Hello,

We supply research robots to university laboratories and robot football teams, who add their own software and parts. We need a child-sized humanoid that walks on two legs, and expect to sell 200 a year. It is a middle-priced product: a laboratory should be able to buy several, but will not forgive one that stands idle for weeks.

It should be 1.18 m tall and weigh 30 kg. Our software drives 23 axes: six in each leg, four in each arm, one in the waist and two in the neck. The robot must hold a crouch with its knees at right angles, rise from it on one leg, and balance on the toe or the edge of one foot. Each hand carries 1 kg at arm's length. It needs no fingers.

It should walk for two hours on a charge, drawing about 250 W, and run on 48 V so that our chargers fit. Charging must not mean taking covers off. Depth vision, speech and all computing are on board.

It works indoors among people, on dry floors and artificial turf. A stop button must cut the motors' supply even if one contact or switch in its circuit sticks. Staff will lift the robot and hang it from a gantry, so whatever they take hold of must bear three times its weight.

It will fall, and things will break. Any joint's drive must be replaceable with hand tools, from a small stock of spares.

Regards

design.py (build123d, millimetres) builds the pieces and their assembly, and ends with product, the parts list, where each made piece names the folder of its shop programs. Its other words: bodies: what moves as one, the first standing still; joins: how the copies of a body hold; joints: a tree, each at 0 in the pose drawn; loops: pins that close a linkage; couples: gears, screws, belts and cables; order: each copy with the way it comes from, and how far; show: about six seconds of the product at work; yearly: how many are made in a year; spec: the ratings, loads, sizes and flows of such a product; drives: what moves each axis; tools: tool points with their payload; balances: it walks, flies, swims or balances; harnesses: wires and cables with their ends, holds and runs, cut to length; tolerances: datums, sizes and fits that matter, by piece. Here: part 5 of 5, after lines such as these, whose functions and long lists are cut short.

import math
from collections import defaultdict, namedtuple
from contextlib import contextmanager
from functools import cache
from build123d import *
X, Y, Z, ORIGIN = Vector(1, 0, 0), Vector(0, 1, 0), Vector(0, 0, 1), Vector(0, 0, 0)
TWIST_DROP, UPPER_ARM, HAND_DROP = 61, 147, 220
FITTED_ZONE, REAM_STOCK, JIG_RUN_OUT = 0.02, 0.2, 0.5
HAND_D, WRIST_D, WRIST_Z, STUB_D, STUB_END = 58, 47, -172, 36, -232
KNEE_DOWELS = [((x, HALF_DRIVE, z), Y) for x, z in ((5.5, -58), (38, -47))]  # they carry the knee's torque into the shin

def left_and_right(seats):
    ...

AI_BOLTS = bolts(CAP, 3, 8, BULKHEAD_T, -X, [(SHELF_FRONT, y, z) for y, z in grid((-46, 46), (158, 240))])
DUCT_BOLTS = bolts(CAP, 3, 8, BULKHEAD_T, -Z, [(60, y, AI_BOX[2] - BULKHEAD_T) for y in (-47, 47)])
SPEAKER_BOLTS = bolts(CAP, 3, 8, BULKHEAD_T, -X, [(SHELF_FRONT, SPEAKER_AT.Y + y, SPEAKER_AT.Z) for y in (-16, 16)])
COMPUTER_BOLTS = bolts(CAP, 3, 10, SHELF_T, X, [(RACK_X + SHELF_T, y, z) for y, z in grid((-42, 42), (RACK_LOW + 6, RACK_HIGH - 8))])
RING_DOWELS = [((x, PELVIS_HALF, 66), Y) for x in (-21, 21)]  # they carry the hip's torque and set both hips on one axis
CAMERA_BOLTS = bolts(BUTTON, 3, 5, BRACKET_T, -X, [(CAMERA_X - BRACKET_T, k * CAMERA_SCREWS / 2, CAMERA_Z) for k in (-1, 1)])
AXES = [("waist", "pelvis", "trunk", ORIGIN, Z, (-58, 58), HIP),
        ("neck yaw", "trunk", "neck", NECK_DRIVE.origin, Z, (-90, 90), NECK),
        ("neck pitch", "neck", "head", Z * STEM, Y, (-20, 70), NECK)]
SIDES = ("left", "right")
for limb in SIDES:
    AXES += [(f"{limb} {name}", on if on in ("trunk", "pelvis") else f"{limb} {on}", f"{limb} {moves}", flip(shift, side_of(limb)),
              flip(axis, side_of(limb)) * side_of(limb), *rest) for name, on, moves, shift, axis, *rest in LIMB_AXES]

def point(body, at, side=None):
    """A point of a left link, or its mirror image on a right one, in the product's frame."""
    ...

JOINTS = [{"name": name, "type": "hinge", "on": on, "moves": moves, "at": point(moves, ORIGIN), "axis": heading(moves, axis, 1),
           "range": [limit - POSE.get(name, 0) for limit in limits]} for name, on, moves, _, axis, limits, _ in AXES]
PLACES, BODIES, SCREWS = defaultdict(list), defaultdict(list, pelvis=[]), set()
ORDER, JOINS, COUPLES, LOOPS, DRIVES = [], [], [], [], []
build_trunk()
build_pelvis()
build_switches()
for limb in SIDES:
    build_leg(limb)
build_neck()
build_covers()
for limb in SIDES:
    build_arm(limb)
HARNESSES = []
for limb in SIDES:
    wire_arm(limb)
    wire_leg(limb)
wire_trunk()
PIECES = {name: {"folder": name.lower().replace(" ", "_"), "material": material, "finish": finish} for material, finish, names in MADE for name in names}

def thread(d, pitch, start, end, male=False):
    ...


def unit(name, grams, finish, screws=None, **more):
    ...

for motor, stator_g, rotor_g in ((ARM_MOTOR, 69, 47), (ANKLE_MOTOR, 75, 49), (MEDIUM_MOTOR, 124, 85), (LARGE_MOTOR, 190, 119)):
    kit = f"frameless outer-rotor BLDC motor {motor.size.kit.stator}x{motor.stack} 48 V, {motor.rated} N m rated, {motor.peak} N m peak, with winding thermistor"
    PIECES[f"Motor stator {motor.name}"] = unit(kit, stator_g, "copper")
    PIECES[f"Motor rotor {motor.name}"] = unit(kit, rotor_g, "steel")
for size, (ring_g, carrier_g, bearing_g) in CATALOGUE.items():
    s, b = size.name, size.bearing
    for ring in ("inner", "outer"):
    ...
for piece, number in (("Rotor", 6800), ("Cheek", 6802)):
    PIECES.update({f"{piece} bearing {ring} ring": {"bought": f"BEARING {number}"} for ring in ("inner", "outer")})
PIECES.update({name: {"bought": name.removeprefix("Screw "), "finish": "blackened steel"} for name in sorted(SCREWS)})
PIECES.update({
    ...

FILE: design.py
    "AI computer": unit("AI computer 200 TOPS with heat sink and blower fan, 36 to 60 V input, 50 W", 720, "dark grey paint",
                        AI_BOLTS._replace(seats=AI_BOLTS.seats + DUCT_BOLTS.seats)),
    "Motion computer": unit("x86 motion computer with heat sink, fan and Wi-Fi, 36 to 60 V input, 35 W", 380, "dark grey paint", COMPUTER_BOLTS),
    "Inertial unit": unit("9-axis inertial measurement unit 3.3 V", 10, "red paint"),
    "Loudspeaker": unit("boxed loudspeaker 4 ohm 3 W", 35, "black plastic", SPEAKER_BOLTS),
    "Microphone array": unit("USB array of six microphones 5 V", 12, "black plastic"),
    "Microphone gasket": unit("closed-cell foam gasket 42x2 for six microphones, adhesive on both sides", 0.8, "black rubber", material="rubber"),
    "Speaker gasket": unit("self-adhesive foam gasket ring 30x24x3", 0.2, "black rubber", material="rubber"),  # squeezed to 2
    "Depth camera": unit("USB stereo depth camera 90x25x25 5 V", 72, "aluminium", CAMERA_BOLTS),
    "Stop button": unit("emergency stop button 16 mm with leads, latching, two normally closed contacts, 60 V 1 A", 18, "red plastic", threads=[thread(16, 1, ORIGIN, -Z * 10, True)]),
    "Power button": unit("latching push switch 16 mm with leads, 60 V 3 A", 15, "black plastic", threads=[thread(16, 1, ORIGIN, -Z * 10, True)]),
    "Button nut": unit("panel nut M16x1", 3, "steel", threads=[thread(16, 1, ORIGIN, Z * 3)]),
})


def both(**angles):
    return {f"{limb} {joint.replace('_', ' ')}": angle for limb in SIDES for joint, angle in angles.items()}


def held_to(position, seats, along):
    """Dowel holes whose axes keep within a zone of that diameter."""
    return {"features": [{"at": list(Vector(at) + way * along), "position": position} for at, way in seats]}


TOLERANCES = {"Pelvis bridge": held_to(FITTED_ZONE, left_and_right(RING_DOWELS), -3), "Hip ring": held_to(FITTED_ZONE, RING_DOWELS, 3)}
for limb, seats in zip(("Left", "Right"), (KNEE_DOWELS, left_and_right(KNEE_DOWELS)[len(KNEE_DOWELS):])):
    TOLERANCES.update({f"{limb} shin": held_to(FITTED_ZONE, seats, -3), f"{limb} knee plate": held_to(FITTED_ZONE, seats, 3)})

product = {
    "name": "Bipedal humanoid robot, 23 axes",
    "yearly": 200,
    "pieces": PIECES,
    "bodies": dict(BODIES),
    "joins": JOINS,
    "joints": JOINTS,
    "loops": LOOPS,
    "couples": COUPLES,
    "drives": DRIVES,
    "tools": [{"on": f"Hand ball-{n}", "at": point(f"{limb} forearm", -Z * (HAND_DROP + HAND_D / 2)), "payload_kg": 1} for n, limb in enumerate(SIDES, 1)],
    "balances": True,
    "harnesses": HARNESSES,
    "tolerances": TOLERANCES,
    "order": ORDER,
    "show": [
        {"move": {"right elbow": 16, "right shoulder pitch": 6, "neck pitch": 14}, "seconds": 0.3},
        {"move": {"right elbow": -10, "right shoulder pitch": -2}, "seconds": 0.3},
        {"move": {"right shoulder pitch": 40, "right shoulder roll": 12, "right arm twist": 24, "waist": 25, "neck yaw": 40, "neck pitch": -8,
                  "left shoulder pitch": -90, "left shoulder roll": 35, "left arm twist": 25, "left elbow": 70}, "seconds": 0.7},
        {"move": {**both(hip_pitch=-35, knee=65, ankle_pitch=-30), "waist": 0, "neck yaw": 0, "neck pitch": 20,
                  "left shoulder pitch": -30, "left shoulder roll": 10, "left arm twist": 0, "left elbow": 40}, "seconds": 0.7},
        {"move": {**both(hip_pitch=0, knee=0, ankle_pitch=0), "right hip pitch": -50, "right hip roll": 10, "right hip yaw": 15,
                  "right ankle pitch": 15, "right ankle roll": 10}, "seconds": 0.6},
        {"move": {axis[0]: 0 for axis in AXES}, "seconds": 0.6},
    ],
    "spec": {"grams": 30000, "volts": 48, "watts": 250, "run_hours": 2},
}
